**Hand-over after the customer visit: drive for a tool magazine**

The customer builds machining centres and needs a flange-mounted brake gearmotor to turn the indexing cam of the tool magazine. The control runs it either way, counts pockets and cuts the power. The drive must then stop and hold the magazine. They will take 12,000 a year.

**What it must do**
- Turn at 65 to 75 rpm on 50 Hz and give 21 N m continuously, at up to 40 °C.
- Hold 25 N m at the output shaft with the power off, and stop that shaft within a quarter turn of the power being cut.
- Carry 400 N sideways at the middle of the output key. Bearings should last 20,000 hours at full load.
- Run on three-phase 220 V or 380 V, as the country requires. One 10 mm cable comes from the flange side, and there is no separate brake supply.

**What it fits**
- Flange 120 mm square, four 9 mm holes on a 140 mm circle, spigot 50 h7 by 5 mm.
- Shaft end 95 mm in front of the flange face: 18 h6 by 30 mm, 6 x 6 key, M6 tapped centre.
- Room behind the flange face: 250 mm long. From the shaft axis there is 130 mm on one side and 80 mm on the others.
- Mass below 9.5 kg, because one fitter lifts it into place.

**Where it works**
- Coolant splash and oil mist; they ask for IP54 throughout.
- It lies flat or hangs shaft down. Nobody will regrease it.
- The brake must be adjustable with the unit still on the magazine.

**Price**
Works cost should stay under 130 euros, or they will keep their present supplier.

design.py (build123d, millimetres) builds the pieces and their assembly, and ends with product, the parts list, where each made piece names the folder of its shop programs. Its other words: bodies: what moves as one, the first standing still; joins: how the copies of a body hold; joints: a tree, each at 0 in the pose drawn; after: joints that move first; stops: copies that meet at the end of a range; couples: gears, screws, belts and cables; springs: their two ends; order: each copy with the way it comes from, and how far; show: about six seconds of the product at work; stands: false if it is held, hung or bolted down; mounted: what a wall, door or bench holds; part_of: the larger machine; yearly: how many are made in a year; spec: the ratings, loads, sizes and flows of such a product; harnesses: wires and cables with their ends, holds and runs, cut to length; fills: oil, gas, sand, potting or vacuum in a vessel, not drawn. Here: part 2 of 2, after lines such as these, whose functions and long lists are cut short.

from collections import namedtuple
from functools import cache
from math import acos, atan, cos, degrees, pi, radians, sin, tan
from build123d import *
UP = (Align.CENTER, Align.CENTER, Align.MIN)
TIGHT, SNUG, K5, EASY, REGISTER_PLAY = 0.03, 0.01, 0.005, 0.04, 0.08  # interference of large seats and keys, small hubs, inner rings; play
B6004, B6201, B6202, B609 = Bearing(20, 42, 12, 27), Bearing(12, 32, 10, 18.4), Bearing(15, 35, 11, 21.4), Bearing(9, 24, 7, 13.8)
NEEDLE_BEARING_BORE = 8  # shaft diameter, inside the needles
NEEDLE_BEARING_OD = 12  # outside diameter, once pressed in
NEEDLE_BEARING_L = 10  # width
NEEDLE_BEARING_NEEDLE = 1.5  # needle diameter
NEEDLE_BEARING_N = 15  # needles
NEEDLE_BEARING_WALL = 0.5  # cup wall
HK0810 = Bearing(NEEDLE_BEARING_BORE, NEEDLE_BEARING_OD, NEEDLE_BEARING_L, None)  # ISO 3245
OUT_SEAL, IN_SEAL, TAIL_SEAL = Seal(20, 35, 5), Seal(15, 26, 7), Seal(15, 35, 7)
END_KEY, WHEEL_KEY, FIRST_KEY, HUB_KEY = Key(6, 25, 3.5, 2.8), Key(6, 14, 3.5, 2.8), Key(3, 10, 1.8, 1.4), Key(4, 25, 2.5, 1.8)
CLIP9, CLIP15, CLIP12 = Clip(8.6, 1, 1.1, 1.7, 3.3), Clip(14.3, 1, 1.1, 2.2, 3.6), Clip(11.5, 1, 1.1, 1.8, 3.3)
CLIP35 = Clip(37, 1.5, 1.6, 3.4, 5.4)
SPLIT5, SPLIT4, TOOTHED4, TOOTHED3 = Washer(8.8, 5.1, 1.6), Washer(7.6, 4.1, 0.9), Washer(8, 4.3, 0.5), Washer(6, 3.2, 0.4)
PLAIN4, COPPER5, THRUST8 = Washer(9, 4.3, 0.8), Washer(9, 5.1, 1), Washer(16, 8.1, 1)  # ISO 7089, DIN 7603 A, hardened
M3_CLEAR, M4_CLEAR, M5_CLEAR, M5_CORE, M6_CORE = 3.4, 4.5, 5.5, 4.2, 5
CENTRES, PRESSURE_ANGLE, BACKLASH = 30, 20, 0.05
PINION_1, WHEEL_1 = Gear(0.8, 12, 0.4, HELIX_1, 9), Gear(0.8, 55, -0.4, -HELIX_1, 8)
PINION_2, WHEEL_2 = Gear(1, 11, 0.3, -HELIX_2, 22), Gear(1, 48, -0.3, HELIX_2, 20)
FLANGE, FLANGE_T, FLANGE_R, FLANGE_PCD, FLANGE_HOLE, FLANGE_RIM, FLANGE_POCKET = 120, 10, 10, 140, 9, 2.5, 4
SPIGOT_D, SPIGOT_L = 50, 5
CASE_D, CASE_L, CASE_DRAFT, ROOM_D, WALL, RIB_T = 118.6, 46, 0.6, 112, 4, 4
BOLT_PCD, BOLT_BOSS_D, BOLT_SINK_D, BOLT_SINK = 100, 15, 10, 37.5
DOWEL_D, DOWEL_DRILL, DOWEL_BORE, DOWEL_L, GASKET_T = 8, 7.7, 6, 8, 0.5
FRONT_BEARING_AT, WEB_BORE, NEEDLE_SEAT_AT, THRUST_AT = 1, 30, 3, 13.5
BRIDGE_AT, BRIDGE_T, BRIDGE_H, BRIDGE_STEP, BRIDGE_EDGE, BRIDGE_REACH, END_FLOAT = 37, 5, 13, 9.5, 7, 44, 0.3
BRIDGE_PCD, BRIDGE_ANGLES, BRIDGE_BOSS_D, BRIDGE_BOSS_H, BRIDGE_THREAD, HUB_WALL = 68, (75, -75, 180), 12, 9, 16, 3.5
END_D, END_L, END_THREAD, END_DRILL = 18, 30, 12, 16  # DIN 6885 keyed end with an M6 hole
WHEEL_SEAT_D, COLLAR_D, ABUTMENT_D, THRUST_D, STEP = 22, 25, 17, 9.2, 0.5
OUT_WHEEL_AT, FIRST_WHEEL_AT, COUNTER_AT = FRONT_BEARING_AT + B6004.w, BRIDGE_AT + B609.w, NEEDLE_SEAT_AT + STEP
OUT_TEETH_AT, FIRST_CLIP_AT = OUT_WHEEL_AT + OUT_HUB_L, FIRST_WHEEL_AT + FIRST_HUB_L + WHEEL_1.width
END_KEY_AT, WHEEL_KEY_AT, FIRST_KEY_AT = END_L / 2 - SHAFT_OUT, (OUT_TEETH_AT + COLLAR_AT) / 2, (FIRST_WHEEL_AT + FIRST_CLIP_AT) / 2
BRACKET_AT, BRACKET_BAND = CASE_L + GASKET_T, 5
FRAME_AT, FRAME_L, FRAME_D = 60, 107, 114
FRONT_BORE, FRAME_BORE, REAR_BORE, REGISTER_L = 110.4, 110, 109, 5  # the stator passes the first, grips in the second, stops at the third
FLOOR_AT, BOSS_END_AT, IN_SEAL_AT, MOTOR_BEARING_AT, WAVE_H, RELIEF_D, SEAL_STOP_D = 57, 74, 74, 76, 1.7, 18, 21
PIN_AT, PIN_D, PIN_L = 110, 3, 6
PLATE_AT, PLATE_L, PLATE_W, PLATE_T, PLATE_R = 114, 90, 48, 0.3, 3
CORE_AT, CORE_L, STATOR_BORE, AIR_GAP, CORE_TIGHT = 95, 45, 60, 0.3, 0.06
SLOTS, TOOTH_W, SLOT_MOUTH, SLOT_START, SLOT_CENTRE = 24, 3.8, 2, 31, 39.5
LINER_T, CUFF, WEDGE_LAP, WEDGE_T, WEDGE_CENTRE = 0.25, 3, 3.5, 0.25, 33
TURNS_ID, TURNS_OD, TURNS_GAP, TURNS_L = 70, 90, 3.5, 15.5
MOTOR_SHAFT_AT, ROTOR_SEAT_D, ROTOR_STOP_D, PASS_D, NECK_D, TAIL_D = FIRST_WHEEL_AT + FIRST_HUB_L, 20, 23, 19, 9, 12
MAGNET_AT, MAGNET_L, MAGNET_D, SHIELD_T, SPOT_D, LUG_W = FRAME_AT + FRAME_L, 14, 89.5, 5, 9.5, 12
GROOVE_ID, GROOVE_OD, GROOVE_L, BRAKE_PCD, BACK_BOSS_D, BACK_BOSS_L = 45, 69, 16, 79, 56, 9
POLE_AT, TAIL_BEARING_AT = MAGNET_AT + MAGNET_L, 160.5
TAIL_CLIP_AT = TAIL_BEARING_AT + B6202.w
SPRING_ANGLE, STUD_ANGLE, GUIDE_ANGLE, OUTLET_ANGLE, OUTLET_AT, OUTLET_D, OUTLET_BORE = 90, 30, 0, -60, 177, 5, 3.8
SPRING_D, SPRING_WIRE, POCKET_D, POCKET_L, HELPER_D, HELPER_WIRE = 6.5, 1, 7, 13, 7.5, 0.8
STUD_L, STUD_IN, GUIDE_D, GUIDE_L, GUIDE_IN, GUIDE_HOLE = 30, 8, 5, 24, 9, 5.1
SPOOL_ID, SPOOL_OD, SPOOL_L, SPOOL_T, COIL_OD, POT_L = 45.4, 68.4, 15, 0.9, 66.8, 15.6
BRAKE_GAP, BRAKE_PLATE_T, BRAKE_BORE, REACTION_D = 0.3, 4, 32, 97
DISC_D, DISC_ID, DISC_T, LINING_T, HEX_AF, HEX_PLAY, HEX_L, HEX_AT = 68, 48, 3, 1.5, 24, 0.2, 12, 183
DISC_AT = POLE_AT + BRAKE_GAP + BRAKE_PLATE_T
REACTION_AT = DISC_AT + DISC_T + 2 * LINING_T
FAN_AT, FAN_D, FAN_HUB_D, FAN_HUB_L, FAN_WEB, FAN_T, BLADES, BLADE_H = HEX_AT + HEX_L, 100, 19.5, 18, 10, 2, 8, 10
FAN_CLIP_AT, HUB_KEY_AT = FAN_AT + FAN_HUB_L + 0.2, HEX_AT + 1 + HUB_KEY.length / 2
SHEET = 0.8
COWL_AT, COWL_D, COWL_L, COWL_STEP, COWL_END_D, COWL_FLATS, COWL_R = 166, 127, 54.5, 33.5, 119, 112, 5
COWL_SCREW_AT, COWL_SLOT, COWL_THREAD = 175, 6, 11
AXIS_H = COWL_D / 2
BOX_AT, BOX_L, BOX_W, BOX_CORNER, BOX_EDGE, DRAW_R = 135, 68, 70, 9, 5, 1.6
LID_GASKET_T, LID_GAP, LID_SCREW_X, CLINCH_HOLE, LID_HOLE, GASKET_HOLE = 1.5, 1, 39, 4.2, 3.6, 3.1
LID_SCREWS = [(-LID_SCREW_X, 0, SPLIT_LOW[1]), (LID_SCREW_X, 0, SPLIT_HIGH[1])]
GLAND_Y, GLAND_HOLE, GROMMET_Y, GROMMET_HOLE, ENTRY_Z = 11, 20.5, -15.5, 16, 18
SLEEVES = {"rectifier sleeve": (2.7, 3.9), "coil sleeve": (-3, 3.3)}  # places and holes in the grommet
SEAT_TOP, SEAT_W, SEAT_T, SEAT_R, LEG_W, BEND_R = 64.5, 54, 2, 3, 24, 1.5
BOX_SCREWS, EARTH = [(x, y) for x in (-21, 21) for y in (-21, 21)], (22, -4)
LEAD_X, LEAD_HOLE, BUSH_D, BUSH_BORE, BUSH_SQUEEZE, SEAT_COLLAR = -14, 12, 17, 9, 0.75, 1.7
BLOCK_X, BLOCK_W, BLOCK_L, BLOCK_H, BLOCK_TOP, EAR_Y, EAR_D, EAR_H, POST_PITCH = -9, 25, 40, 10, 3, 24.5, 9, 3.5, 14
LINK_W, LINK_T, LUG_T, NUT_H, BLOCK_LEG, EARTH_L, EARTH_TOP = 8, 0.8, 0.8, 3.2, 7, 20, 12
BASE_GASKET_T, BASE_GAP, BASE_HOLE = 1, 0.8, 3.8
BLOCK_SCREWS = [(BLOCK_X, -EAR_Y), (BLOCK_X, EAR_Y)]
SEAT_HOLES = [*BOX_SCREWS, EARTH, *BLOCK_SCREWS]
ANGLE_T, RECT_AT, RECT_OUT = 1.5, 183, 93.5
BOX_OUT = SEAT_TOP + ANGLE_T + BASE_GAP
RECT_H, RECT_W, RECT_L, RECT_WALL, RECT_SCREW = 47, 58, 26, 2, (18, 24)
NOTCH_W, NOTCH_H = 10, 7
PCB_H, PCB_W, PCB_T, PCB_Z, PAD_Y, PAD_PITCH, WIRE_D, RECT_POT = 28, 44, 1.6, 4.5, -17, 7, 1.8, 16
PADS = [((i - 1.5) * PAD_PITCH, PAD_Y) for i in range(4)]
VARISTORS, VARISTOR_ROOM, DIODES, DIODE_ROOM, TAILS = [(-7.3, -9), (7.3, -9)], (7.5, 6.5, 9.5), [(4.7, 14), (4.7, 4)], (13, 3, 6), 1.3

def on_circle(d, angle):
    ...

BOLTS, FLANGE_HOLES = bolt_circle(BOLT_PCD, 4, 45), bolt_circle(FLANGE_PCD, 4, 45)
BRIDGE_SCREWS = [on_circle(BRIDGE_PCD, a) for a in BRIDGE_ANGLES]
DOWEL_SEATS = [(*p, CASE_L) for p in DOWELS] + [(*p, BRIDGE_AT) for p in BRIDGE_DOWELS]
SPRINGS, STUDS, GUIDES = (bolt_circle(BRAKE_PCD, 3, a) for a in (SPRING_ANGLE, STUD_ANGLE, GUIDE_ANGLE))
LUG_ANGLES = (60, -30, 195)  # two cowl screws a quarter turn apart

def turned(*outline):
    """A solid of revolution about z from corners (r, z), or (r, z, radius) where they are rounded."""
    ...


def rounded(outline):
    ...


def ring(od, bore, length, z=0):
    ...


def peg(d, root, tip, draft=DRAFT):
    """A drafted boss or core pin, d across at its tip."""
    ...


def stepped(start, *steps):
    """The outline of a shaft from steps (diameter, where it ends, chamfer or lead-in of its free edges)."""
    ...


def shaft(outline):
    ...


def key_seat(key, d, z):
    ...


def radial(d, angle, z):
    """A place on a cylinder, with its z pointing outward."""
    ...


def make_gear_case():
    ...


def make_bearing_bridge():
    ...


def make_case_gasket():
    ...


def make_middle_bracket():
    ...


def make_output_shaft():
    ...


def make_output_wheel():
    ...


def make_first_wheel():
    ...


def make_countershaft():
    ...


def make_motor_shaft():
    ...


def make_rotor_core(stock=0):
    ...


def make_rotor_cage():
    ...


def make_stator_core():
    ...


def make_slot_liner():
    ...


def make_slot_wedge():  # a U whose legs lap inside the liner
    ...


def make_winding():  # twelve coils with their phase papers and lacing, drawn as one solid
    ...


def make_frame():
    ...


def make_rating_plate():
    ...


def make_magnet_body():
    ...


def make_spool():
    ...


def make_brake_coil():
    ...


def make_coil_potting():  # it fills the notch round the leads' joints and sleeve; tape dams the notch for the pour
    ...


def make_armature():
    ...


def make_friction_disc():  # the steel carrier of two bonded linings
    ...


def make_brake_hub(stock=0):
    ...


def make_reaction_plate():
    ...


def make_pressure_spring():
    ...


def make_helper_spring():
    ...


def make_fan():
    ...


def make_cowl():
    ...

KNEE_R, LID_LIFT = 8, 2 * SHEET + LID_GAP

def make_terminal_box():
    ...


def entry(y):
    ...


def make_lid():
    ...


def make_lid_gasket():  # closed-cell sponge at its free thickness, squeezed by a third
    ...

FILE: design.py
def make_box_seat():
    inner, drop = SEAT_W / 2 + BEND_R, SEAT_TOP - FRAME_BORE / 2
    outer = inner + SEAT_T
    with BuildPart() as seat:
        with BuildSketch():
            RectangleRounded(SEAT_W - 2, RECT_W, SEAT_R)
        extrude(amount=-SEAT_T)
        with BuildSketch(Plane.XZ):  # two legs that fit the frame
            add(rounded([(-outer, -drop), (-inner, -drop), (-inner, -SEAT_T, BEND_R), (inner, -SEAT_T, BEND_R), (inner, -drop),
                         (outer, -drop), (outer, 0, BEND_R + SEAT_T), (-outer, 0, BEND_R + SEAT_T)]))
        extrude(amount=LEG_W / 2, both=True)
        with Locations((0, 0, -SEAT_TOP)):
            Cylinder(FRAME_D / 2, FRAME_L, rotation=(0, 90, 0), mode=Mode.SUBTRACT)
        with Locations(SEAT_HOLES):
            add(ring(4 + SEAT_T, 0, -SEAT_T - SEAT_COLLAR))
            Hole(4 / 2)  # M4 in drawn collars
        with Locations((LEAD_X, 0)):
            Hole(BUSH_D / 2 + 0.5)
    return seat.part


def make_base_gasket():  # at its free thickness, squeezed by a fifth; its holes hug screws and bush
    with BuildPart() as gasket:
        with BuildSketch():
            RectangleRounded(SEAT_W, RECT_W + 1, SEAT_R)
            with Locations(SEAT_HOLES):
                Circle(BASE_HOLE / 2, mode=Mode.SUBTRACT)
            with Locations((LEAD_X, 0)):
                Circle(BUSH_D / 2, mode=Mode.SUBTRACT)
        extrude(amount=BASE_GASKET_T)
    return gasket.part


BUSH_TOP = BOX_OUT - FRAME_D / 2 + BUSH_SQUEEZE


def make_lead_bush():  # at its free height; the box's floor squeezes it onto the frame
    with BuildPart() as bush:
        add(ring(BUSH_D, BUSH_BORE, BUSH_TOP + 3, -3))
        with Locations((0, 0, -FRAME_D / 2 - BUSH_SQUEEZE)):
            Cylinder(FRAME_D / 2, FRAME_L, rotation=(0, 90, 0), mode=Mode.SUBTRACT)
        add(ring(LEAD_HOLE, BUSH_BORE, BUSH_TOP + 4, -3))
    return bush.part


def make_terminal_board():
    with BuildPart() as block:
        with BuildSketch():
            RectangleRounded(BLOCK_W, BLOCK_L, 5)
        extrude(amount=BLOCK_H, taper=1)
        with BuildSketch():
            SlotCenterToCenter(2 * EAR_Y, EAR_D, rotation=90)
        extrude(amount=EAR_H, taper=1)
        with Locations((0, -EAR_Y), (0, EAR_Y)):  # legs: the stator's leads come up under the board
            add(peg(EAR_D - 0.5, 0, -BLOCK_LEG))
            add([peg(M4_CLEAR, end, 0, 1) for end in (-BLOCK_LEG, EAR_H)], mode=Mode.SUBTRACT)
        with BuildSketch():  # pockets that keep the posts' heads from turning
            with GridLocations(POST_PITCH, POST_PITCH, 2, 3):
                RegularPolygon(3.7, 6, major_radius=False, rotation=30)
        extrude(amount=BLOCK_H - BLOCK_TOP, taper=1, mode=Mode.SUBTRACT)
        with GridLocations(POST_PITCH, POST_PITCH, 2, 3):
            Hole(M4_CLEAR / 2)
    return block.part


def make_link():
    with BuildPart() as link:
        with BuildSketch():
            SlotCenterToCenter(POST_PITCH, LINK_W)
            with GridLocations(POST_PITCH, 0, 2, 1):
                Circle(M4_CLEAR / 2, mode=Mode.SUBTRACT)
        extrude(amount=LINK_T)
    return link.part


# Rectifier

ANGLE_BACK, ANGLE_FRONT, ANGLE_TOP = BOX_AT - RECT_AT, SEAT_W / 2, RECT_OUT + RECT_H / 2 - SEAT_TOP
COLLAR_H = 1.2


def make_rectifier_bracket():
    inner = ANGLE_BACK + ANGLE_T
    with BuildPart() as angle:
        with BuildSketch(Plane.XZ):
            add(rounded([(ANGLE_FRONT, 0), (ANGLE_FRONT, ANGLE_T), (inner, ANGLE_T, BEND_R), (inner, ANGLE_TOP),
                         (ANGLE_BACK, ANGLE_TOP), (ANGLE_BACK, 0, BEND_R + ANGLE_T)]))
        extrude(amount=RECT_W / 2, both=True)
        with Locations(SEAT_HOLES):
            Hole(M4_CLEAR / 2)
        with Locations((LEAD_X, 0)):
            Hole(BUSH_D / 2 + 0.5)
        with Locations(Location((inner, 0, RECT_OUT - SEAT_TOP), (0, 90, 0))):
            with GridLocations(2 * RECT_SCREW[0], 2 * RECT_SCREW[1], 2, 2):
                Cylinder((3 + ANGLE_T) / 2, COLLAR_H, align=UP)
                Hole(3 / 2, 2)  # M3 in drawn collars
    return angle.part


RECT_SCREWS = [RECT_SCREW, (-RECT_SCREW[0], -RECT_SCREW[1])]


@cache
def rectifier_room():
    with BuildPart() as room:
        with BuildSketch(Plane.XY.offset(RECT_L)) as mouth:
            Rectangle(RECT_H - 2 * RECT_WALL, RECT_W - 2 * RECT_WALL)
            with Locations([(x * 1.1, y * 1.1) for x, y in RECT_SCREWS]):
                Rectangle(10.5, 11.5, mode=Mode.SUBTRACT)
            fillet(mouth.vertices(), 2)
        extrude(amount=RECT_WALL - RECT_L, taper=0.7)
        with BuildSketch(Plane.XY.offset(RECT_WALL)):  # ribs under the board
            with GridLocations(PCB_H - 1, 0, 2, 1):
                Rectangle(1.4, PCB_W / 2)
        extrude(amount=PCB_Z - RECT_WALL, taper=1, mode=Mode.SUBTRACT)
    return room.part


def make_rectifier_case():
    with BuildPart() as case:
        with BuildSketch(Plane.XY.offset(RECT_L)):
            RectangleRounded(RECT_H, RECT_W, 2)
        extrude(amount=-RECT_L, taper=0.7)
        fillet(case.faces().sort_by(Axis.Z)[0].edges(), 0.8)
        add(rectifier_room(), mode=Mode.SUBTRACT)
        with Locations(RECT_SCREWS):
            add(peg(M3_CLEAR, RECT_L, 0, 0.6), mode=Mode.SUBTRACT)
        with BuildSketch(Plane.XZ.offset(-RECT_W / 2)):  # way out for the leads
            with Locations((0, RECT_L)):
                Trapezoid(NOTCH_W, NOTCH_H, 85, rotation=180, align=(Align.CENTER, Align.MIN))
        extrude(amount=2 * RECT_WALL, mode=Mode.SUBTRACT)
    return case.part


def make_rectifier_board():
    with BuildPart() as board:
        Box(PCB_H, PCB_W, PCB_T, align=UP)
    return board.part


def make_rectifier_potting():
    with BuildPart() as resin:
        add(rectifier_room())
        split(bisect_by=Plane.XY.offset(RECT_POT), keep=Keep.BOTTOM)
        with Locations((0, 0, PCB_Z)):
            add(make_rectifier_board(), mode=Mode.SUBTRACT)
            with Locations(PADS):  # the four leads stand in the resin
                Cylinder(WIRE_D / 2, RECT_POT, align=UP, mode=Mode.SUBTRACT)
        for places, room in ((VARISTORS, VARISTOR_ROOM), (DIODES, DIODE_ROOM)):
            with Locations([(*p, PCB_Z - TAILS) for p in places]):
                Box(*room, align=UP, mode=Mode.SUBTRACT)
    return resin.part


# Bought parts

def inner_ring(b):
    return ring(b.ring, b.d, b.w) - ring(b.ring, b.ring - 1.5, b.w / 2, b.w / 4)  # the raceway


def outer_ring(b):  # one solid with its shields and balls
    return ring(b.od, b.od + b.d - b.ring, b.w) + [ring(b.od, b.ring + 0.06, b.w - 0.6, 0.3), ring(b.od, b.ring - 1.44, b.w / 2 - 0.04, b.w / 4 + 0.02)]


def make_needle_bearing_cup():
    with BuildPart() as cup:
        Cylinder(NEEDLE_BEARING_OD / 2, NEEDLE_BEARING_L)
        fillet(cup.edges().filter_by(GeomType.CIRCLE), 0.8 * NEEDLE_BEARING_WALL)  # drawn and rolled over
        Cylinder(NEEDLE_BEARING_OD / 2 - NEEDLE_BEARING_WALL, NEEDLE_BEARING_L - 2 * NEEDLE_BEARING_WALL, mode=Mode.SUBTRACT)
        Cylinder(NEEDLE_BEARING_BORE / 2 + 0.2 * NEEDLE_BEARING_NEEDLE, NEEDLE_BEARING_L, mode=Mode.SUBTRACT)  # the lips keep the cage in
    return Pos(0, 0, NEEDLE_BEARING_L / 2) * cup.part


def make_needle_bearing_needles():
    middle, room = (NEEDLE_BEARING_BORE + NEEDLE_BEARING_NEEDLE) / 2, NEEDLE_BEARING_L - 2 * NEEDLE_BEARING_WALL
    with BuildPart() as needles:
        Cylinder(middle + 0.25 * NEEDLE_BEARING_NEEDLE, room - 0.2)  # the cage
        Cylinder(middle - 0.2 * NEEDLE_BEARING_NEEDLE, room, mode=Mode.SUBTRACT)
        with PolarLocations(middle, NEEDLE_BEARING_N):
            Cylinder(NEEDLE_BEARING_NEEDLE / 2 - 0.01, room - 0.4 * NEEDLE_BEARING_NEEDLE - 0.6)
    return Pos(0, 0, NEEDLE_BEARING_L / 2) * needles.part


def lip_seal(seal):  # the air side lies on z = 0; the lips press on the shaft
    r, o, w = seal.d / 2 - EASY, seal.od / 2, seal.w
    return turned((o, 0), (o, w), (o - 1.5, w), (o - 1.5, 2), (r + 2.2, 2), (r + 2.4, w - 0.5), (r + 1.5, w - 0.5), (r, w - 2), (r + 1.4, 2), (r, 1), (r, 0.6), (r + 1.5, 0))


def parallel_key(key):
    with BuildPart() as part:
        with BuildSketch():
            SlotOverall(key.length, key.b)
        extrude(amount=key.b)
    return part.part


def circlip(clip, way=1):  # way: 1 on a shaft, -1 in a bore
    r = clip.groove / 2
    with BuildPart() as part:
        add(ring(2 * r + 2 * way * clip.b, 2 * r, clip.t))
        with PolarLocations(r + way * (clip.lug / 2 + 0.1), 2, 180 - degrees(3.5 / r), degrees(14 / r)):
            Cylinder(clip.lug / 2, clip.t, align=UP)
            Hole(0.85)
        Box(2 * r, 3, 4, align=(Align.MAX, Align.CENTER, Align.CENTER), mode=Mode.SUBTRACT)
    return part.part


def wave_washer():
    rims = [Edge.make_spline([(*on_circle(d, a), 0.65 + 0.65 * cos(radians(3 * a))) for a in range(0, 360, 10)], periodic=True) for d in (29, 34.6)]
    return Solid.extrude(Face.make_surface_from_curves(*rims), (0, 0, 0.4))


def hexagon(af, h, bore=0, z=0):
    with BuildPart() as part:
        with BuildSketch(Plane.XY.offset(z)):
            RegularPolygon(af / 2, 6, major_radius=False)
        extrude(amount=h)
        add(turned((bore / 2, z), *stepped(z, (1.2 * af, z + h, min(0.1 * af, h / 3))), (bore / 2, z + h)), mode=Mode.INTERSECT)
    return part.part


def screw(d, length, head, recess=None):
    with BuildPart() as part:
        add([shaft([(0.38 * d, -length), (d / 2, 0.12 * d - length), (d / 2, 0)]), *head])
        if recess:
            with BuildSketch(Plane.XY.offset(part.part.bounding_box().max.Z)):
                if recess == "socket":
                    RegularPolygon(0.4 * d, 6, major_radius=False)
                else:
                    with PolarLocations(0, 2, 0, 180):
                        Rectangle(d, d / 4)
            extrude(amount=-0.45 * d, mode=Mode.SUBTRACT)
    return part.part


def pan_screw(d, length, head_d, head_h):
    return screw(d, length, [turned((0, 0), (head_d / 2, 0), (head_d / 2, head_h, 0.6 * head_h), (0, head_h))], "cross")


def cap_screw(length):  # M5
    return screw(5, length, [ring(8.5, 0, 5)], "socket")


def grommet():  # its skin is pierced smaller than the two sleeves
    r = GROMMET_HOLE / 2
    with BuildPart() as part:
        add(turned((0, 0.5), (r - 2, 0.5), (r - 2, 2, 0.5), (r + 2.5, 2, 1.5), (r + 2.5, 0), (r, 0), (r, -SHEET), (r + 1.5, -SHEET),
                   (r, -SHEET - 2), (r - 2, -SHEET - 2, 0.5), (r - 2, -1), (0, -1)))
        for at, d in SLEEVES.values():
            with Locations((0, at)):
                Hole(d / 2)
    return part.part


def gland_body():  # M20 x 1.5
    with BuildPart() as body:
        add([hexagon(25, 6, 14), ring(20, 14, 28, -8), ring(17, 13, 10, 20)])
    return body.part


def gland_cap():
    with BuildPart() as cap:
        add(hexagon(24, 14, 20, 11))
        with PolarLocations(12, 6, 30), GridLocations(0, 1.8, 1, 6):
            Box(0.5, 0.6, 25, align=UP, mode=Mode.SUBTRACT)  # grip ribs
        add(turned((8.55, 25), (11.8, 25), (11.8, 33, 5), (6.5, 33), (6.5, 30), (8.55, 30)))
    return cap.part


def on_axis(z, x=0, y=0, turn=0, flip=False):
    """The place z behind the flange face."""
    return Location(Plane((0, 0, AXIS_H), x_dir=(0, -1, 0), z_dir=(-1, 0, 0))) * Pos(x, y, z) * Rot(0, 0, turn) * Rot(180 * flip, 0, 0)


def in_box(x=0, y=0, z=0, turn=0):
    return Location(Plane((-BOX_AT, -BOX_OUT, AXIS_H), x_dir=(1, 0, 0), z_dir=(0, -1, 0))) * Pos(x, y, z) * Rot(0, 0, turn)


def in_rectifier(x=0, y=0, z=0):
    return Location(Plane((-RECT_AT - RECT_L, -RECT_OUT, AXIS_H), x_dir=(0, -1, 0), z_dir=(1, 0, 0))) * Pos(x, y, z)


POSTS = [(BLOCK_X + i * POST_PITCH / 2, j * POST_PITCH) for i in (1, -1) for j in (-1, 0, 1)]
BLOCK_FACE, EARTH_FACE = SHEET + BLOCK_LEG + BLOCK_H, SHEET + TOOTHED4.t + NUT_H
LUG_FACE, LUGS = BLOCK_FACE + NUT_H + LINK_T, (2, 1, 1, 1, 2, 1)  # ring lugs on each post

if __name__ == "__main__":
    liner, wedge, spring, helper, link = make_slot_liner(), make_slot_wedge(), make_pressure_spring(), make_helper_spring(), make_link()
    motor_bearings = [on_axis(MOTOR_BEARING_AT), on_axis(TAIL_BEARING_AT)]
    needle_bearing = on_axis((NEEDLE_SEAT_AT + THRUST_AT - HK0810.w) / 2, CENTRES)
    bridge_seats = [on_axis(BRIDGE_AT + BRIDGE_BOSS_H, *p) for p in BRIDGE_SCREWS]
    slot_angles = [(i + 0.5) * 360 / SLOTS for i in range(SLOTS)]
    case_seats, tie_seats = [on_axis(BOLT_SINK, *p, flip=True) for p in BOLTS], [on_axis(MAGNET_AT + SHIELD_T, *p) for p in BOLTS]
    board_seats = [in_box(*p, SHEET + BLOCK_LEG + EAR_H) for p in BLOCK_SCREWS]
    lug_seats = [in_box(*p, LUG_FACE + lugs * LUG_T, 30) for p, lugs in zip(POSTS, LUGS)] + [in_box(*EARTH, EARTH_FACE + 2 * PLAIN4.t)]
    nut_seats = [in_box(*p, BLOCK_FACE, 30) for p in POSTS] + [in_box(*EARTH, EARTH_FACE - NUT_H)]
    lid_seats = [in_box(x, y, z + LID_LIFT) for x, y, z in LID_SCREWS]
    rectifier_seats = [in_rectifier(*p) * Rot(180, 0, 0) for p in RECT_SCREWS]
    box_screw, post_nut = pan_screw(4, 12, 8, 3.1), hexagon(7, NUT_H, 4)
    cowl_screw = screw(5, 10, [hexagon(8, 5.4), turned((0, 0), (5.9, 0), (5.9, 1), (4, 1.8), (0, 1.8))], "cross")
    drive_pin = screw(PIN_D, PIN_L, [turned((0, 0), (2.6, 0), (2.6, 1.8, 1.7), (0, 1.8))])
    assembly = Compound(children=[
        on_axis(0) * make_gear_case(),  # Gear case-1
        on_axis(BRIDGE_AT) * make_bearing_bridge(),  # Bearing bridge-1
        on_axis(CASE_L) * make_case_gasket(),  # Case gasket-1
        on_axis(BRACKET_AT) * make_middle_bracket(),  # Middle bracket-1
        *[on_axis(z - DOWEL_L / 2, x, y) * ring(DOWEL_D, DOWEL_BORE, DOWEL_L) for x, y, z in DOWEL_SEATS],  # Hollow dowel
        *[place * Pos(0, 0, SPLIT5.t) * cap_screw(25) for place in case_seats],  # Case screw
        *[place * Pos(0, 0, SPLIT5.t) * cap_screw(25) for place in bridge_seats],  # Bridge screw
        on_axis(0) * make_output_shaft(),  # Output shaft-1
        on_axis(0) * key_seat(END_KEY, END_D, END_KEY_AT) * parallel_key(END_KEY),  # Output key-1
        on_axis(-SPIGOT_L) * lip_seal(OUT_SEAL),  # Output seal-1
        on_axis(FRONT_BEARING_AT) * inner_ring(B6004),  # 6004 inner ring-1
        on_axis(FRONT_BEARING_AT) * outer_ring(B6004),  # 6004 outer ring-1
        on_axis(BRIDGE_AT) * inner_ring(B6201),  # 6201 inner ring-1
        on_axis(BRIDGE_AT) * outer_ring(B6201),  # 6201 outer ring-1
        on_axis(0) * key_seat(WHEEL_KEY, WHEEL_SEAT_D, WHEEL_KEY_AT) * parallel_key(WHEEL_KEY),  # Wheel key-1
        on_axis(OUT_WHEEL_AT) * make_output_wheel(),  # Output wheel-1
        on_axis(COUNTER_AT, CENTRES) * make_countershaft(),  # Countershaft-1
        on_axis(0, CENTRES) * key_seat(FIRST_KEY, B609.d, FIRST_KEY_AT) * parallel_key(FIRST_KEY),  # Countershaft key-1
        on_axis(FIRST_WHEEL_AT, CENTRES) * make_first_wheel(),  # First wheel-1
        on_axis(FIRST_CLIP_AT, CENTRES) * circlip(CLIP9),  # Wheel circlip-1
        needle_bearing * make_needle_bearing_cup(),  # Needle bearing cup-1
        needle_bearing * make_needle_bearing_needles(),  # Needle bearing needles-1
        on_axis(THRUST_AT, CENTRES) * ring(*THRUST8),  # Thrust washer-1
        on_axis(BRIDGE_AT, CENTRES) * inner_ring(B609),  # 609 inner ring-1
        on_axis(BRIDGE_AT, CENTRES) * outer_ring(B609),  # 609 outer ring-1
        on_axis(IN_SEAL_AT, flip=True) * lip_seal(IN_SEAL),  # Input seal-1
        on_axis(MOTOR_BEARING_AT - WAVE_H) * wave_washer(),  # Wave washer-1
        *[place * inner_ring(B6202) for place in motor_bearings],  # 6202 inner ring
        *[place * outer_ring(B6202) for place in motor_bearings],  # 6202 outer ring
        on_axis(MOTOR_SHAFT_AT) * make_motor_shaft(),  # Motor shaft-1
        on_axis(CORE_AT) * make_rotor_core(),  # Rotor core-1
        on_axis(CORE_AT) * make_rotor_cage(),  # Rotor cage-1
        on_axis(FRAME_AT) * make_frame(),  # Frame-1
        on_axis(CORE_AT) * make_stator_core(),  # Stator core-1
        *[on_axis(CORE_AT - CUFF, turn=a) * liner for a in slot_angles],  # Slot liner
        *[on_axis(CORE_AT - CUFF, turn=a) * wedge for a in slot_angles],  # Slot wedge
        on_axis(CORE_AT) * make_winding(),  # Winding-1
        on_axis(0) * radial(FRAME_D, -90, PIN_AT) * drive_pin,  # Stator pin-1
        on_axis(PLATE_AT, turn=90) * make_rating_plate(),  # Rating plate-1
        on_axis(MAGNET_AT) * make_magnet_body(),  # Magnet body-1
        *[place * Pos(0, 0, COPPER5.t) * cap_screw(110) for place in tie_seats],  # Tie bolt
        *[place * ring(*COPPER5) for place in tie_seats],  # Sealing washer
        on_axis(TAIL_CLIP_AT) * circlip(CLIP15),  # Bearing circlip-1
        on_axis(TAIL_CLIP_AT) * circlip(CLIP35, -1),  # Bore circlip-1
        on_axis(TAIL_CLIP_AT + CLIP35.t + TAIL_SEAL.w, flip=True) * lip_seal(TAIL_SEAL),  # Tail seal-1
        on_axis(POLE_AT - GROOVE_L) * make_spool(),  # Spool-1
        on_axis(POLE_AT - GROOVE_L) * make_brake_coil(),  # Brake coil-1
        on_axis(POLE_AT - GROOVE_L) * make_coil_potting(),  # Coil potting-1
        *[on_axis(POLE_AT - POCKET_L, *p) * spring for p in SPRINGS],  # Pressure spring
        *[on_axis(POLE_AT - GUIDE_IN, *p) * shaft(stepped(0, (GUIDE_D, GUIDE_L, 0.5))) for p in GUIDES],  # Guide pin
        *[on_axis(POLE_AT - STUD_IN + STUD_L, *p) * shaft(stepped(-STUD_L, (5, 0, 0.6))) for p in STUDS],  # Brake stud
        *[on_axis(POLE_AT, *p) * helper for p in STUDS],  # Helper spring
        on_axis(POLE_AT + BRAKE_GAP) * make_armature(),  # Armature-1
        on_axis(0) * key_seat(HUB_KEY, TAIL_D, HUB_KEY_AT) * parallel_key(HUB_KEY),  # Hub key-1
        on_axis(HEX_AT) * make_brake_hub(),  # Brake hub-1
        on_axis(DISC_AT + LINING_T) * make_friction_disc(),  # Friction disc-1
        *[on_axis(z) * ring(DISC_D, DISC_ID, LINING_T) for z in (DISC_AT, REACTION_AT - LINING_T)],  # Brake lining
        on_axis(REACTION_AT) * make_reaction_plate(),  # Reaction plate-1
        *[on_axis(REACTION_AT + BRAKE_PLATE_T, *p) * (hexagon(8, 4.7, 5) + ring(7.5, 5, 6.2)) for p in STUDS],  # Gap nut
        on_axis(FAN_AT) * make_fan(),  # Fan-1
        on_axis(FAN_CLIP_AT) * circlip(CLIP12),  # Fan circlip-1
        on_axis(COWL_AT) * make_cowl(),  # Cowl-1
        *[on_axis(0) * radial(COWL_D, a, COWL_SCREW_AT) * cowl_screw for a in LUG_ANGLES],  # Cowl screw
        in_box(z=SEAT_TOP - BOX_OUT) * make_box_seat(),  # Box seat-1
        in_box(LEAD_X, 0, FRAME_D / 2 - BOX_OUT) * make_lead_bush(),  # Lead bush-1
        in_box(z=SEAT_TOP - BOX_OUT) * make_rectifier_bracket(),  # Rectifier bracket-1
        in_box(z=-BASE_GAP) * make_base_gasket(),  # Base gasket-1
        in_box() * make_terminal_box(),  # Terminal box-1
        *[in_box(*p, SHEET + TOOTHED4.t) * box_screw for p in BOX_SCREWS],  # Box screw
        in_box(*EARTH, EARTH_TOP) * shaft(stepped(-EARTH_L, (4, 0, 0.5))),  # Earth stud-1
        *[in_box(*EARTH, EARTH_FACE + i * PLAIN4.t) * ring(*PLAIN4) for i in range(2)],  # Earth washer
        in_box(BLOCK_X, 0, SHEET + BLOCK_LEG) * make_terminal_board(),  # Terminal board-1
        *[place * Pos(0, 0, SPLIT4.t) * pan_screw(4, 20, 8, 3.1) for place in board_seats],  # Board screw
        *[in_box(*p, BLOCK_FACE - BLOCK_TOP, 30) * Rot(180, 0, 0) * screw(4, 16, [hexagon(7, 2.8)]) for p in POSTS],  # Terminal post
        *[place * post_nut for place in nut_seats] + [place * Pos(0, 0, SPLIT4.t) * post_nut for place in lug_seats],  # Terminal nut
        *[in_box(BLOCK_X, y, BLOCK_FACE + NUT_H) * link for _, y in POSTS[:3]],  # Link
        in_box() * entry(GLAND_Y) * gland_body(),  # Gland body-1
        in_box() * entry(GLAND_Y) * gland_cap(),  # Gland cap-1
        in_box() * entry(GLAND_Y) * hexagon(26, 5, 20, -SHEET - 5),  # Gland locknut-1
        in_box() * entry(GROMMET_Y) * grommet(),  # Grommet-1
        in_box() * make_lid_gasket(),  # Lid gasket-1
        in_box() * make_lid(),  # Lid-1
        *[in_box(*p) * (ring(6.3, 3, -1.5) + ring(CLINCH_HOLE, 3, 0.77)) for p in LID_SCREWS],  # Clinch nut
        *[place * Pos(0, 0, TOOTHED3.t) * pan_screw(3, 6, 5.6, 2.4) for place in lid_seats],  # Lid screw
        in_rectifier() * make_rectifier_case(),  # Rectifier case-1
        in_rectifier(z=PCB_Z) * make_rectifier_board(),  # Rectifier board-1
        in_rectifier() * make_rectifier_potting(),  # Rectifier potting-1
        *[place * Pos(0, 0, TOOTHED3.t) * pan_screw(3, 30, 5.6, 2.4) for place in rectifier_seats],  # Rectifier screw
        *[place * ring(*SPLIT5) for place in case_seats + bridge_seats],  # Spring washer M5
        *[place * ring(*SPLIT4) for place in board_seats + lug_seats],  # Spring washer M4
        *[in_box(*p, SHEET) * ring(*TOOTHED4) for p in (*BOX_SCREWS, EARTH)],  # Toothed washer M4
        *[place * ring(*TOOTHED3) for place in lid_seats + rectifier_seats],  # Toothed washer M3
    ])


def xyz(place):
    return list(place.position)


def copies(name, count, first=1):
    return [f"{name}-{i}" for i in range(first, first + count)]


def rings(bearing, n=1):
    return [f"{bearing} inner ring-{n}", f"{bearing} outer ring-{n}"]


def put(what, way=None, travel=0, **more):
    return {"put": [what] if isinstance(what, str) else what, **({"from": way, "travel": travel} if way else {}), **more}


def group(name, *steps):
    return {"group": name, "steps": list(steps)}


def facing(angle):
    return [0, -cos(radians(angle)), sin(radians(angle))]


def lead(gear):
    return pi * gear.module * gear.teeth / sin(radians(gear.helix))


def thread(male, d, pitch, start, end):
    return [{"male": male, "d": d, "pitch": pitch, "from": [0, 0, start], "to": [0, 0, end]}]


FRONT, REAR, OUTWARD, INWARD, ABOVE, BELOW = [1, 0, 0], [-1, 0, 0], [0, -1, 0], [0, 1, 0], [0, 0, 1], [0, 0, -1]
BLACK, STEEL = "#1c1c1f paint", "bright steel"
MADE = {
    "Gear case": ("aluminium A380", BLACK), "Middle bracket": ("aluminium A380", BLACK), "Case gasket": ("vulcanised fibre", "grey card"),
    "Bearing bridge": ("aluminium A380", "aluminium"), "Output shaft": ("steel C45", STEEL), "Output wheel": ("case-hardening steel 16MnCr5", STEEL),
    "Countershaft": ("case-hardening steel 16MnCr5", STEEL), "First wheel": ("case-hardening steel 16MnCr5", STEEL),
    "Motor shaft": ("alloy steel 42CrMo4", STEEL), "Rotor core": ("electrical steel M400-50A", "steel"),
    "Rotor cage": ("aluminium A356", "aluminium"),
    "Frame": ("mild steel S235", BLACK), "Stator core": ("electrical steel M400-50A", "steel"), "Winding": ("copper winding", "copper"),
    "Slot liner": ("polyester film", "white plastic"), "Slot wedge": ("polyester film", "white plastic"),
    "Rating plate": ("polyester film", "#dfe2e6 plastic"),
    "Magnet body": ("ductile iron", BLACK), "Spool": ("PA6-GF30 V0", "white plastic"),
    "Brake coil": ("copper winding", "copper"), "Coil potting": ("cast epoxy", "black plastic"), "Armature": ("mild steel S235", STEEL),
    "Pressure spring": ("spring steel", "spring steel"), "Helper spring": ("spring steel", "spring steel"), "Brake hub": ("sintered steel", "steel"),
    "Friction disc": ("steel C45", STEEL), "Reaction plate": ("mild steel S235", STEEL), "Fan": ("PA6-GF30", "black plastic"),
    "Cowl": ("steel DC01", BLACK), "Box seat": ("steel DC01", BLACK), "Lead bush": ("rubber NBR", "black rubber"),
    "Terminal box": ("steel DC01", BLACK), "Lid": ("steel DC01", BLACK), "Base gasket": ("rubber NBR", "black rubber"),
    "Lid gasket": ("foam", "black rubber"),  # closed-cell sponge rubber
    "Terminal board": ("bakelite", "#3a2a20 plastic"), "Link": ("brass C260", "brass"), "Rectifier bracket": ("steel DC01", "zinc steel"),
    "Rectifier case": ("ABS V0", "#262628 plastic"), "Rectifier board": ("FR4", "green plastic"), "Rectifier potting": ("cast polyurethane", "black plastic"),
}
BOUGHT = {
    "Case screw": "ISO4762 M5x25", "Bridge screw": "ISO4762 M5x25", "Tie bolt": "ISO4762 M5x110", "Guide pin": "ISO2338 5x24",
    "Brake stud": "ROD M5x30", "Gap nut": "ISO7040 M5", "Box screw": "ISO7045 M4x12", "Earth stud": "ROD M4x20", "Earth washer": "ISO7089 M4",
    "Board screw": "ISO7045 M4x20", "Lid screw": "ISO7045 M3x6", "Rectifier screw": "ISO7045 M3x30",
    **{f"{n} {side} ring": f"BEARING {n}" for n in (6004, 6201, 6202, 609) for side in ("inner", "outer")},
}
KEY_STEEL, CLIP_STEEL = {"material": "steel C45", "finish": STEEL}, {"material": "spring steel", "finish": "blackened spring steel", "flexible": True}
WASHER_STEEL = {"material": "spring steel", "finish": "zinc steel"}
RUBBER, BRASS = {"material": "rubber NBR", "finish": "black rubber"}, {"material": "brass", "finish": "brass"}
NEEDLE_BEARING = {"bought": "drawn cup needle bearing HK0810, 8 x 12 x 10", "finish": STEEL}
GLAND = {"bought": "cable gland M20 x 1.5, long cap, cable 7 to 13 mm, nylon", "material": "PA6", "finish": "black plastic"}

# Wiring. The six stator leads go to the posts, where the links set delta. The rectifier lies across one phase, so it gets 220 V in star too.
PHASES = {  # colour, the way the lug points, free length
    "U1": ("red", -55, 56), "V1": ("white", -35, 47), "W1": ("black", 60, 56), "W2": ("blue", 170, 44), "U2": ("brown", 180, 38), "V2": ("grey", 190, 44)}


def ring_end(name, angle, lift=0, after="Link-1"):
    post = list(PHASES).index(name)
    return {"on": f"Terminal post-{post + 1}", "by": "ring M4", "at": xyz(in_box(*POSTS[post], LUG_FACE + lift)),
            "out": [cos(radians(angle)), 0, sin(radians(angle))], "row": OUTWARD, "after": after}


def round_board(name):
    """A stator lead's way from under the board, round its edge to the lug."""
    (x, y), angle = POSTS[list(PHASES).index(name)], PHASES[name][1]
    return [xyz(in_box(x, y, z, angle) * Pos(out, 0)) for out, z in ((8, BLOCK_LEG - 1), (15, BLOCK_LEG + BLOCK_H / 2))]


def along_frame(d, z):
    return xyz(on_axis(z, *on_circle(d, OUTLET_ANGLE)))


def by_grommet(sleeve, x=0, y=0):
    return xyz(in_box(BOX_L / 2 + x, GROMMET_Y + y, ENTRY_Z + SLEEVES[sleeve][0]))


def into_box(sleeve):
    return by_grommet(sleeve, 4, -30), by_grommet(sleeve, 17, -15), sleeve, 37, "fork"

STATOR_LEADS = {
    "name": "Stator leads", "after": "@stator",  # joined to the coils before varnishing, and drawn out through the bush as the stator goes in
    "ends": {"coils": {"on": "Winding-1", "by": "lead", "at": xyz(on_axis(BOX_AT - LEAD_X, TURNS_OD / 2)), "out": OUTWARD},
             **{name: ring_end(name, angle) for name, (_, angle, _) in PHASES.items()}},
    "holds": {"fork": {"at": xyz(in_box(LEAD_X, 0, -1)), "along": OUTWARD}},
    "runs": [["coils", 21, "fork"], *[["fork", length, *round_board(name), name] for name, (_, _, length) in PHASES.items()]],
    "wires": [[name, f"coils.{i}", f"{name}.1", f"AWG22 {PHASES[name][0]} silicone", 0.64] for i, name in enumerate(PHASES, 1)],
}
BRAKE_LEADS = {
    "name": "Brake leads", "after": "Rectifier screw-1",  # coil and rectifier get their leads before potting; these are led into the box last
    "ends": {**{f"J{i}": {"board": "Rectifier board-1", "ref": f"J{i}", "out": FRONT, "after": "Rectifier board-1"} for i in range(1, 5)},
             "coil": {"on": "Brake coil-1", "by": "lead", "at": along_frame(COIL_OD, OUTLET_AT), "out": facing(OUTLET_ANGLE), "after": "Brake coil-1"},
             "U1": ring_end("U1", -125, LUG_T, "Rectifier screw-1"), "U2": ring_end("U2", -50, LUG_T, "Rectifier screw-1"),
             **{name: {"by": "splice", "at": xyz(in_box(x, 0, 35)), "along": ABOVE} for name, x in (("plus", -22), ("minus", -27))}},
    "holds": {"notch": {"at": xyz(in_rectifier(0, RECT_W / 2 - 10, RECT_L - NOTCH_H / 2)), "along": BELOW},
              **{sleeve: {"by": "Grommet-1", "at": by_grommet(sleeve), "along": REAR} for sleeve in SLEEVES},
              "fork": {"at": xyz(in_box(6, -24, 32)), "along": REAR}},
    "runs": [*[[f"J{i}", 50, xyz(in_rectifier(*pad, RECT_POT + 3)), "notch"] for i, pad in enumerate(PADS, 1)],
             {"via": ["notch", 145, xyz(in_rectifier(0, RECT_W / 2 + 5, RECT_L - 2)), xyz(in_box(-35, -46, 24)), *into_box("rectifier sleeve")], "cover": "sleeve"},
             {"via": ["coil", 168, along_frame(FRAME_D + 5, OUTLET_AT - 3), along_frame(FRAME_D + 5, COWL_AT - 10), *into_box("coil sleeve")], "cover": "sleeve"},
             ["fork", 27, "U1"], ["fork", 28, "U2"], ["fork", 43, "plus"], ["fork", 48, "minus"]],
    "wires": [["U1", "J1.1", "U1.1", "AWG22 yellow", 0.25], ["U2", "J2.1", "U2.1", "AWG22 yellow", 0.25],
              ["U2", "J3.1", "minus.1", "AWG22 black", 0.25], ["DC", "J4.1", "plus.1", "AWG22 black", 0.25],
              ["U2", "minus.1", "coil.1", "AWG22 black silicone", 0.25], ["DC", "plus.1", "coil.2", "AWG22 black silicone", 0.25]],
}

product = {
    "name": "Tool magazine brake gearmotor 0.2 kW 1:20",
    "yearly": 12000,
    "part_of": "tool magazine",
    "stands": False,
    "mounted": ["Gear case-1"],
    "pieces": {
        **{name: {"folder": name.lower().replace(" ", "_"), "material": material, "finish": finish} for name, (material, finish) in MADE.items()},
        **{name: {"bought": size} for name, size in BOUGHT.items()},
        "Needle bearing cup": {**NEEDLE_BEARING, "material": "case-hardened sheet steel", "grams": 1.65},
        "Needle bearing needles": {**NEEDLE_BEARING, "material": "bearing steel 100Cr6 needles in a steel cage", "grams": 1.35},
        "Thrust washer": {"bought": "thrust washer 8 x 16 x 1, hardened and ground", "material": "bearing steel 100Cr6", "finish": STEEL},
        "Brake lining": {"bought": "brake friction lining ring 68 x 48 x 1.5, resin-bonded, asbestos-free, ground, friction 0.35",
                         "material": "phenolic friction lining", "finish": "#5a4632 plastic", "grams": 5},
        "Output key": {"bought": "parallel key DIN6885 A 6 x 6 x 25, steel C45", **KEY_STEEL},
        "Wheel key": {"bought": "parallel key DIN6885 A 6 x 6 x 14, steel C45", **KEY_STEEL},
        "Countershaft key": {"bought": "parallel key DIN6885 A 3 x 3 x 10, steel C45", **KEY_STEEL},
        "Hub key": {"bought": "parallel key DIN6885 A 4 x 4 x 25, steel C45", **KEY_STEEL},
        "Wheel circlip": {"bought": "shaft circlip DIN 471 9 x 1, groove 8.6 x 1.1", **CLIP_STEEL},
        "Bearing circlip": {"bought": "shaft circlip DIN 471 15 x 1, groove 14.3 x 1.1", **CLIP_STEEL},
        "Fan circlip": {"bought": "shaft circlip DIN 471 12 x 1, groove 11.5 x 1.1", **CLIP_STEEL},
        "Bore circlip": {"bought": "bore circlip DIN 472 35 x 1.5, groove 37 x 1.6", **CLIP_STEEL},
        "Wave washer": {"bought": "wave spring washer for bearing 6202, 34.6 x 29 x 0.4, 60 N", **CLIP_STEEL},
        "Output seal": {"bought": "rotary shaft seal 20 x 35 x 5, type AS, nbr", "grams": 8, **RUBBER},
        "Tail seal": {"bought": "rotary shaft seal 15 x 35 x 7, type AS, nbr", "grams": 11, **RUBBER},
        "Input seal": {"bought": "rotary shaft seal 15 x 26 x 7, type AS, nbr", "grams": 6, **RUBBER},
        "Grommet": {"bought": "closed rubber grommet for a 16 mm hole, 16 x 12, 0.8 mm panel", **RUBBER},
        "Hollow dowel": {"bought": "hollow dowel 8 x 6 x 8, ground steel", **KEY_STEEL},
        "Stator pin": {"bought": "grooved pin 3 x 6, round head, steel, ISO 8746", "material": "mild steel", "finish": "zinc steel"},
        "Cowl screw": {"bought": "hex flange bolt M5 x 10, cross recess, zinc plated", "material": "steel, class 8.8", "finish": "zinc steel",
                       "threads": thread(True, 5, 0.8, 0, -10)},  # locking teeth under the flange, drawn plain
        "Spring washer M5": {"bought": "spring lock washer M5, DIN 7980, square section, 5.1 x 8.8 x 1.6", **WASHER_STEEL},
        "Sealing washer": {"bought": "flat sealing ring DIN 7603 5 x 9 x 1, copper, for M5", "material": "copper", "finish": "copper"},
        "Spring washer M4": {"bought": "spring lock washer M4, DIN 127 B, 4.1 x 7.6 x 0.9", **WASHER_STEEL},
        "Toothed washer M4": {"bought": "toothed lock washer M4, DIN 6798 A, 4.3 x 8 x 0.5", **WASHER_STEEL},  # they earth box and lid through the paint
        "Toothed washer M3": {"bought": "toothed lock washer M3, DIN 6798 A, 3.2 x 6 x 0.4", **WASHER_STEEL},
        "Clinch nut": {"bought": "self-clinching nut M3, knurled shank 4.2 x 0.77 for 0.8 sheet", "material": "steel", "finish": "zinc steel",
                       "threads": thread(False, 3, 0.5, 0.77, -1.5)},
        "Terminal post": {"bought": "ISO4017 M4x16", **BRASS},
        "Terminal nut": {"bought": "ISO4032 M4", **BRASS},
        "Gland body": {**GLAND, "threads": thread(True, 20, 1.5, 0, -8) + thread(True, 20, 1.5, 6, 20)},
        "Gland cap": {**GLAND, "threads": thread(False, 20, 1.5, 11, 25)},
        "Gland locknut": {**GLAND, "threads": thread(False, 20, 1.5, -SHEET, -SHEET - 5)},
    },
    "bodies": {
        "housing": ["Gear case-1"],
        "rotor": ["Motor shaft-1", "Rotor core-1", "Rotor cage-1", *copies("6202 inner ring", 2), "Bearing circlip-1", "Hub key-1", "Brake hub-1",
                  "Fan-1", "Fan circlip-1"],
        "disc": ["Friction disc-1", *copies("Brake lining", 2)],
        "counter": ["Countershaft-1", "Countershaft key-1", "First wheel-1", "Wheel circlip-1", "609 inner ring-1", "Needle bearing needles-1"],
        "output": ["Output shaft-1", "Output key-1", "Wheel key-1", "Output wheel-1", "6004 inner ring-1", "6201 inner ring-1"],
        "armature": ["Armature-1"],
    },
    "joins": [
        *[[a, b, "press"] for b, held in {
            "Gear case-1": ["Needle bearing cup-1", "Output seal-1", *copies("Hollow dowel", 4)],
            "Middle bracket-1": ["Input seal-1"],  # the seals grip by a rubber jacket 0.2 over the size drawn
            "Output shaft-1": ["6004 inner ring-1", "6201 inner ring-1", "Output wheel-1", "Output key-1", "Wheel key-1"],
            "Countershaft-1": ["First wheel-1", "Countershaft key-1", "609 inner ring-1"],
            "Motor shaft-1": ["Rotor core-1", "Hub key-1", "Brake hub-1", *copies("6202 inner ring", 2)],
            "Frame-1": ["Stator core-1", "Stator pin-1"],
            "Terminal box-1": copies("Clinch nut", 2),  # the sheet flows into the shank's knurl and undercut, drawn plain
            "Magnet body-1": ["Tail seal-1", *copies("Guide pin", 3)]}.items() for a in held],
        ["Rotor cage-1", "Rotor core-1", "overmould"],  # cast through the core's slots
        ["Box seat-1", "Frame-1", "weld"],  # a fillet weld along each leg
        *[[a, "Winding-1", "glue"] for a in copies("Slot liner", SLOTS) + copies("Slot wedge", SLOTS)],  # the whole stator is dipped in varnish
        *[[a, "Stator core-1", "glue"] for a in copies("Slot liner", SLOTS)],
        *[[a, "Magnet body-1", "glue"] for a in copies("Brake stud", 3)],  # screwed in with thread locker
        ["Rating plate-1", "Frame-1", "glue"],
        *[[a, "Friction disc-1", "glue"] for a in copies("Brake lining", 2)],  # hot-bonded with phenolic adhesive
        ["Grommet-1", "Terminal box-1", "snap"],
        ["Brake coil-1", "Spool-1", "linked"],
        *[["Coil potting-1", b, "glue"] for b in ("Magnet body-1", "Spool-1", "Brake coil-1")],
        *[["Rectifier potting-1", b, "glue"] for b in ("Rectifier case-1", "Rectifier board-1")],
    ],
    "joints": [
        # The stroke is the gap as set. It grows to 0.7 as the disc wears, until the gap nuts draw the reaction plate in again
        {"name": "release", "type": "slide", "on": "housing", "moves": "armature", "at": xyz(on_axis(DISC_AT)), "axis": FRONT, "range": [0, BRAKE_GAP]},
        {"name": "motor", "type": "hinge", "on": "housing", "moves": "rotor", "at": xyz(on_axis(CORE_AT)), "axis": FRONT, "after": {"release": BRAKE_GAP}},
        {"name": "float", "type": "slide", "on": "rotor", "moves": "disc", "at": xyz(on_axis(DISC_AT)), "axis": FRONT, "range": [0, BRAKE_GAP],
         "after": {"release": BRAKE_GAP}},
        {"name": "counter", "type": "hinge", "on": "housing", "moves": "counter", "at": xyz(on_axis(FIRST_WHEEL_AT, CENTRES)), "axis": FRONT},
        {"name": "output", "type": "hinge", "on": "housing", "moves": "output", "at": xyz(on_axis(OUT_TEETH_AT)), "axis": FRONT},
    ],
    "stops": [{"joint": "release", "at": 0, "between": ["Armature-1", "Brake lining-1"]},
              {"joint": "release", "at": BRAKE_GAP, "between": ["Armature-1", "Magnet body-1"]},
              {"joint": "float", "at": 0, "between": ["Brake lining-2", "Reaction plate-1"]},
              {"joint": "float", "at": BRAKE_GAP, "between": ["Brake lining-1", "Armature-1"]}],
    "couples": [{"follows": "counter", "drive": "motor", "ratio": -PINION_1.teeth / WHEEL_1.teeth, "between": ["First wheel-1", "Motor shaft-1"]},
                {"follows": "output", "drive": "counter", "ratio": -PINION_2.teeth / WHEEL_2.teeth, "between": ["Output wheel-1", "Countershaft-1"]}],
    "springs": [{"copy": f"Pressure spring-{i}", "from": ["housing", xyz(on_axis(POLE_AT - POCKET_L, *p))],
                 "to": ["armature", xyz(on_axis(POLE_AT + BRAKE_GAP, *p))]} for i, p in enumerate(SPRINGS, 1)],
    "fills": [{"in": "Gear case-1", "of": "grease", "litres": 0.12}],  # 70% of the free room: both meshes dip, lying or shaft down
    "order": [
        put("Gear case-1"), put(["Needle bearing cup-1", "Needle bearing needles-1"], REAR, 45), put("Thrust washer-1", REAR, 35),
        put(copies("Hollow dowel", 4), REAR, 25),
        group("output", put("Output shaft-1"), put("Wheel key-1", OUTWARD, 10), put("Output wheel-1", FRONT, 135), put(rings(6004), FRONT, 115),
              put(rings(6201), REAR, 15)),
        group("countershaft", put("Countershaft-1"), put(rings(609), REAR, 25), put("Countershaft key-1", OUTWARD, 10)),
        # The first wheel is pressed on while the countershaft's free front end stands on the anvil.
        group("gears", put("@output"), put("@countershaft", OUTWARD, 15), put("Bearing bridge-1", REAR, 25), put("First wheel-1", REAR, 20),
              put("Wheel circlip-1", REAR, 10)),
        put("@gears", REAR, 145), put(copies("Spring washer M5", 3, 5), REAR, 20), put(copies("Bridge screw", 3), REAR, 40),
        put("Output seal-1", FRONT, 105), put("Case gasket-1", REAR, 25),
        group("bracket", put("Middle bracket-1"), put("Input seal-1", REAR, 25)), put("@bracket", REAR, 25),
        put(copies("Spring washer M5", 4), FRONT, 45), put(copies("Case screw", 4), FRONT, 70), put("Wave washer-1", REAR, 20),
        group("stator", put("Stator core-1"), put(copies("Slot liner", SLOTS), REAR, 55), put("Winding-1", in_place="wound"),
              put(copies("Slot wedge", SLOTS), REAR, 70)),
        group("frame", put("Frame-1"), put("Box seat-1", OUTWARD, 20), put("Lead bush-1", OUTWARD, 20), put("@stator", FRONT, 105),
              put("Stator pin-1", BELOW, 10)),  # the core is drilled through the frame's hole once it is pressed in
        put("@frame", REAR, 35),
        group("coil", put("Spool-1"), put("Brake coil-1", in_place="wound")),
        group("magnet", put("Magnet body-1"), put("@coil", REAR, 20), put("Coil potting-1", in_place="poured"),
              put(copies("Guide pin", 3) + copies("Brake stud", 3), REAR, 15)),
        # All that is pressed on the motor shaft goes on at the bench, with the shaft backed; the magnet body then goes in with the rotor.
        group("rotor", put("Rotor core-1"), put("Rotor cage-1", in_place="poured"), put("Motor shaft-1", REAR, 110), put(rings(6202), FRONT, 45),
              put("@magnet", REAR, 65), put(rings(6202, 2), REAR, 60), put(["Bearing circlip-1", "Bore circlip-1"], REAR, 50),
              put("Tail seal-1", REAR, 50), put("Hub key-1", OUTWARD, 10), put("Brake hub-1", REAR, 40)),
        put("@rotor", REAR, 125, lead=lead(PINION_1), at=xyz(on_axis(0))),
        put(copies("Sealing washer", 4), REAR, 50), put(copies("Tie bolt", 4), REAR, 125),
        put(copies("Pressure spring", 3) + copies("Helper spring", 3), REAR, 50), put("Armature-1", REAR, 40),
        group("disc", put("Friction disc-1"), put("Brake lining-1", FRONT, 10), put("Brake lining-2", REAR, 10)),
        put("@disc", REAR, 35), put("Reaction plate-1", REAR, 30), put(copies("Gap nut", 3), REAR, 25),
        put("Fan-1", REAR, 25), put("Fan circlip-1", REAR, 10),
        group("box", put("Terminal box-1"), put(copies("Clinch nut", 2), INWARD, 35), put("Gland body-1", FRONT, 15), put("Gland locknut-1", REAR, 10),
              put("Gland cap-1", FRONT, 25), put("Grommet-1", FRONT, 10)),
        put("Rectifier bracket-1", OUTWARD, 20), put("Base gasket-1", OUTWARD, 60), put("@box", OUTWARD, 60),
        put(copies("Toothed washer M4", 5), OUTWARD, 40), put([*copies("Box screw", 4), "Earth stud-1"], OUTWARD, 50),
        put("Terminal nut-7", OUTWARD, 40), put("Earth washer-1", OUTWARD, 40), put("Earth washer-2", OUTWARD, 40),
        group("terminals", put("Terminal board-1"), put(copies("Terminal post", 6), INWARD, 30), put(copies("Terminal nut", 6), OUTWARD, 20)),
        put("@terminals", OUTWARD, 45), put(copies("Spring washer M4", 2), OUTWARD, 35), put(copies("Board screw", 2), OUTWARD, 45),
        put(copies("Link", 3), OUTWARD, 30),
        group("rectifier", put("Rectifier case-1"), put("Rectifier board-1", FRONT, 30), put("Rectifier potting-1", in_place="poured")),
        put("@rectifier", REAR, 30), put(copies("Toothed washer M3", 2, 3), REAR, 15), put(copies("Rectifier screw", 2), REAR, 35),
        put(copies("Spring washer M4", 7, 3), OUTWARD, 30), put(copies("Terminal nut", 7, 8), OUTWARD, 30),
        put("Lid gasket-1", OUTWARD, 50), put("Lid-1", OUTWARD, 50), put(copies("Toothed washer M3", 2), OUTWARD, 50),
        put(copies("Lid screw", 2), OUTWARD, 55),
        put("Cowl-1", REAR, 60), *[put(f"Cowl screw-{i}", facing(a), 15) for i, a in enumerate(LUG_ANGLES, 1)],
        put("Rating plate-1", ABOVE, 15), put("Output key-1", OUTWARD, 10),
    ],
    "harnesses": [STATOR_LEADS, BRAKE_LEADS],
    "show": [{"move": {"release": BRAKE_GAP, "float": BRAKE_GAP / 2}, "seconds": 0.4}, {"move": {"motor": 7200}, "seconds": 5.2, "steady": True},
             {"move": {"release": 0, "float": 0}, "seconds": 0.4}],
    "spec": {
        "volts": 220, "watts": 200,  # three-phase in delta, and watts at the shaft; breaker and overload relay are the machine's
        "ip": 54,  # for reducer, motor and terminal box; the brake lies open under the cowl
        "grams": 8400,
        "mates": [["Gear case-1", f"PCD {FLANGE_PCD}"], ["Output shaft-1", f"keyed shaft {END_D}"]],
        "work": [{"drive": "motor", "by": "motor", "out": "output", "travel": 18, "newtons": 23500, "rated": 1370}],
        "loads": [{"joint": "output", "newton_metres": 23.5}, {"on": "Output shaft-1", "newtons": 400, "way": BELOW, "at": xyz(on_axis(END_KEY_AT))}],
    },
}
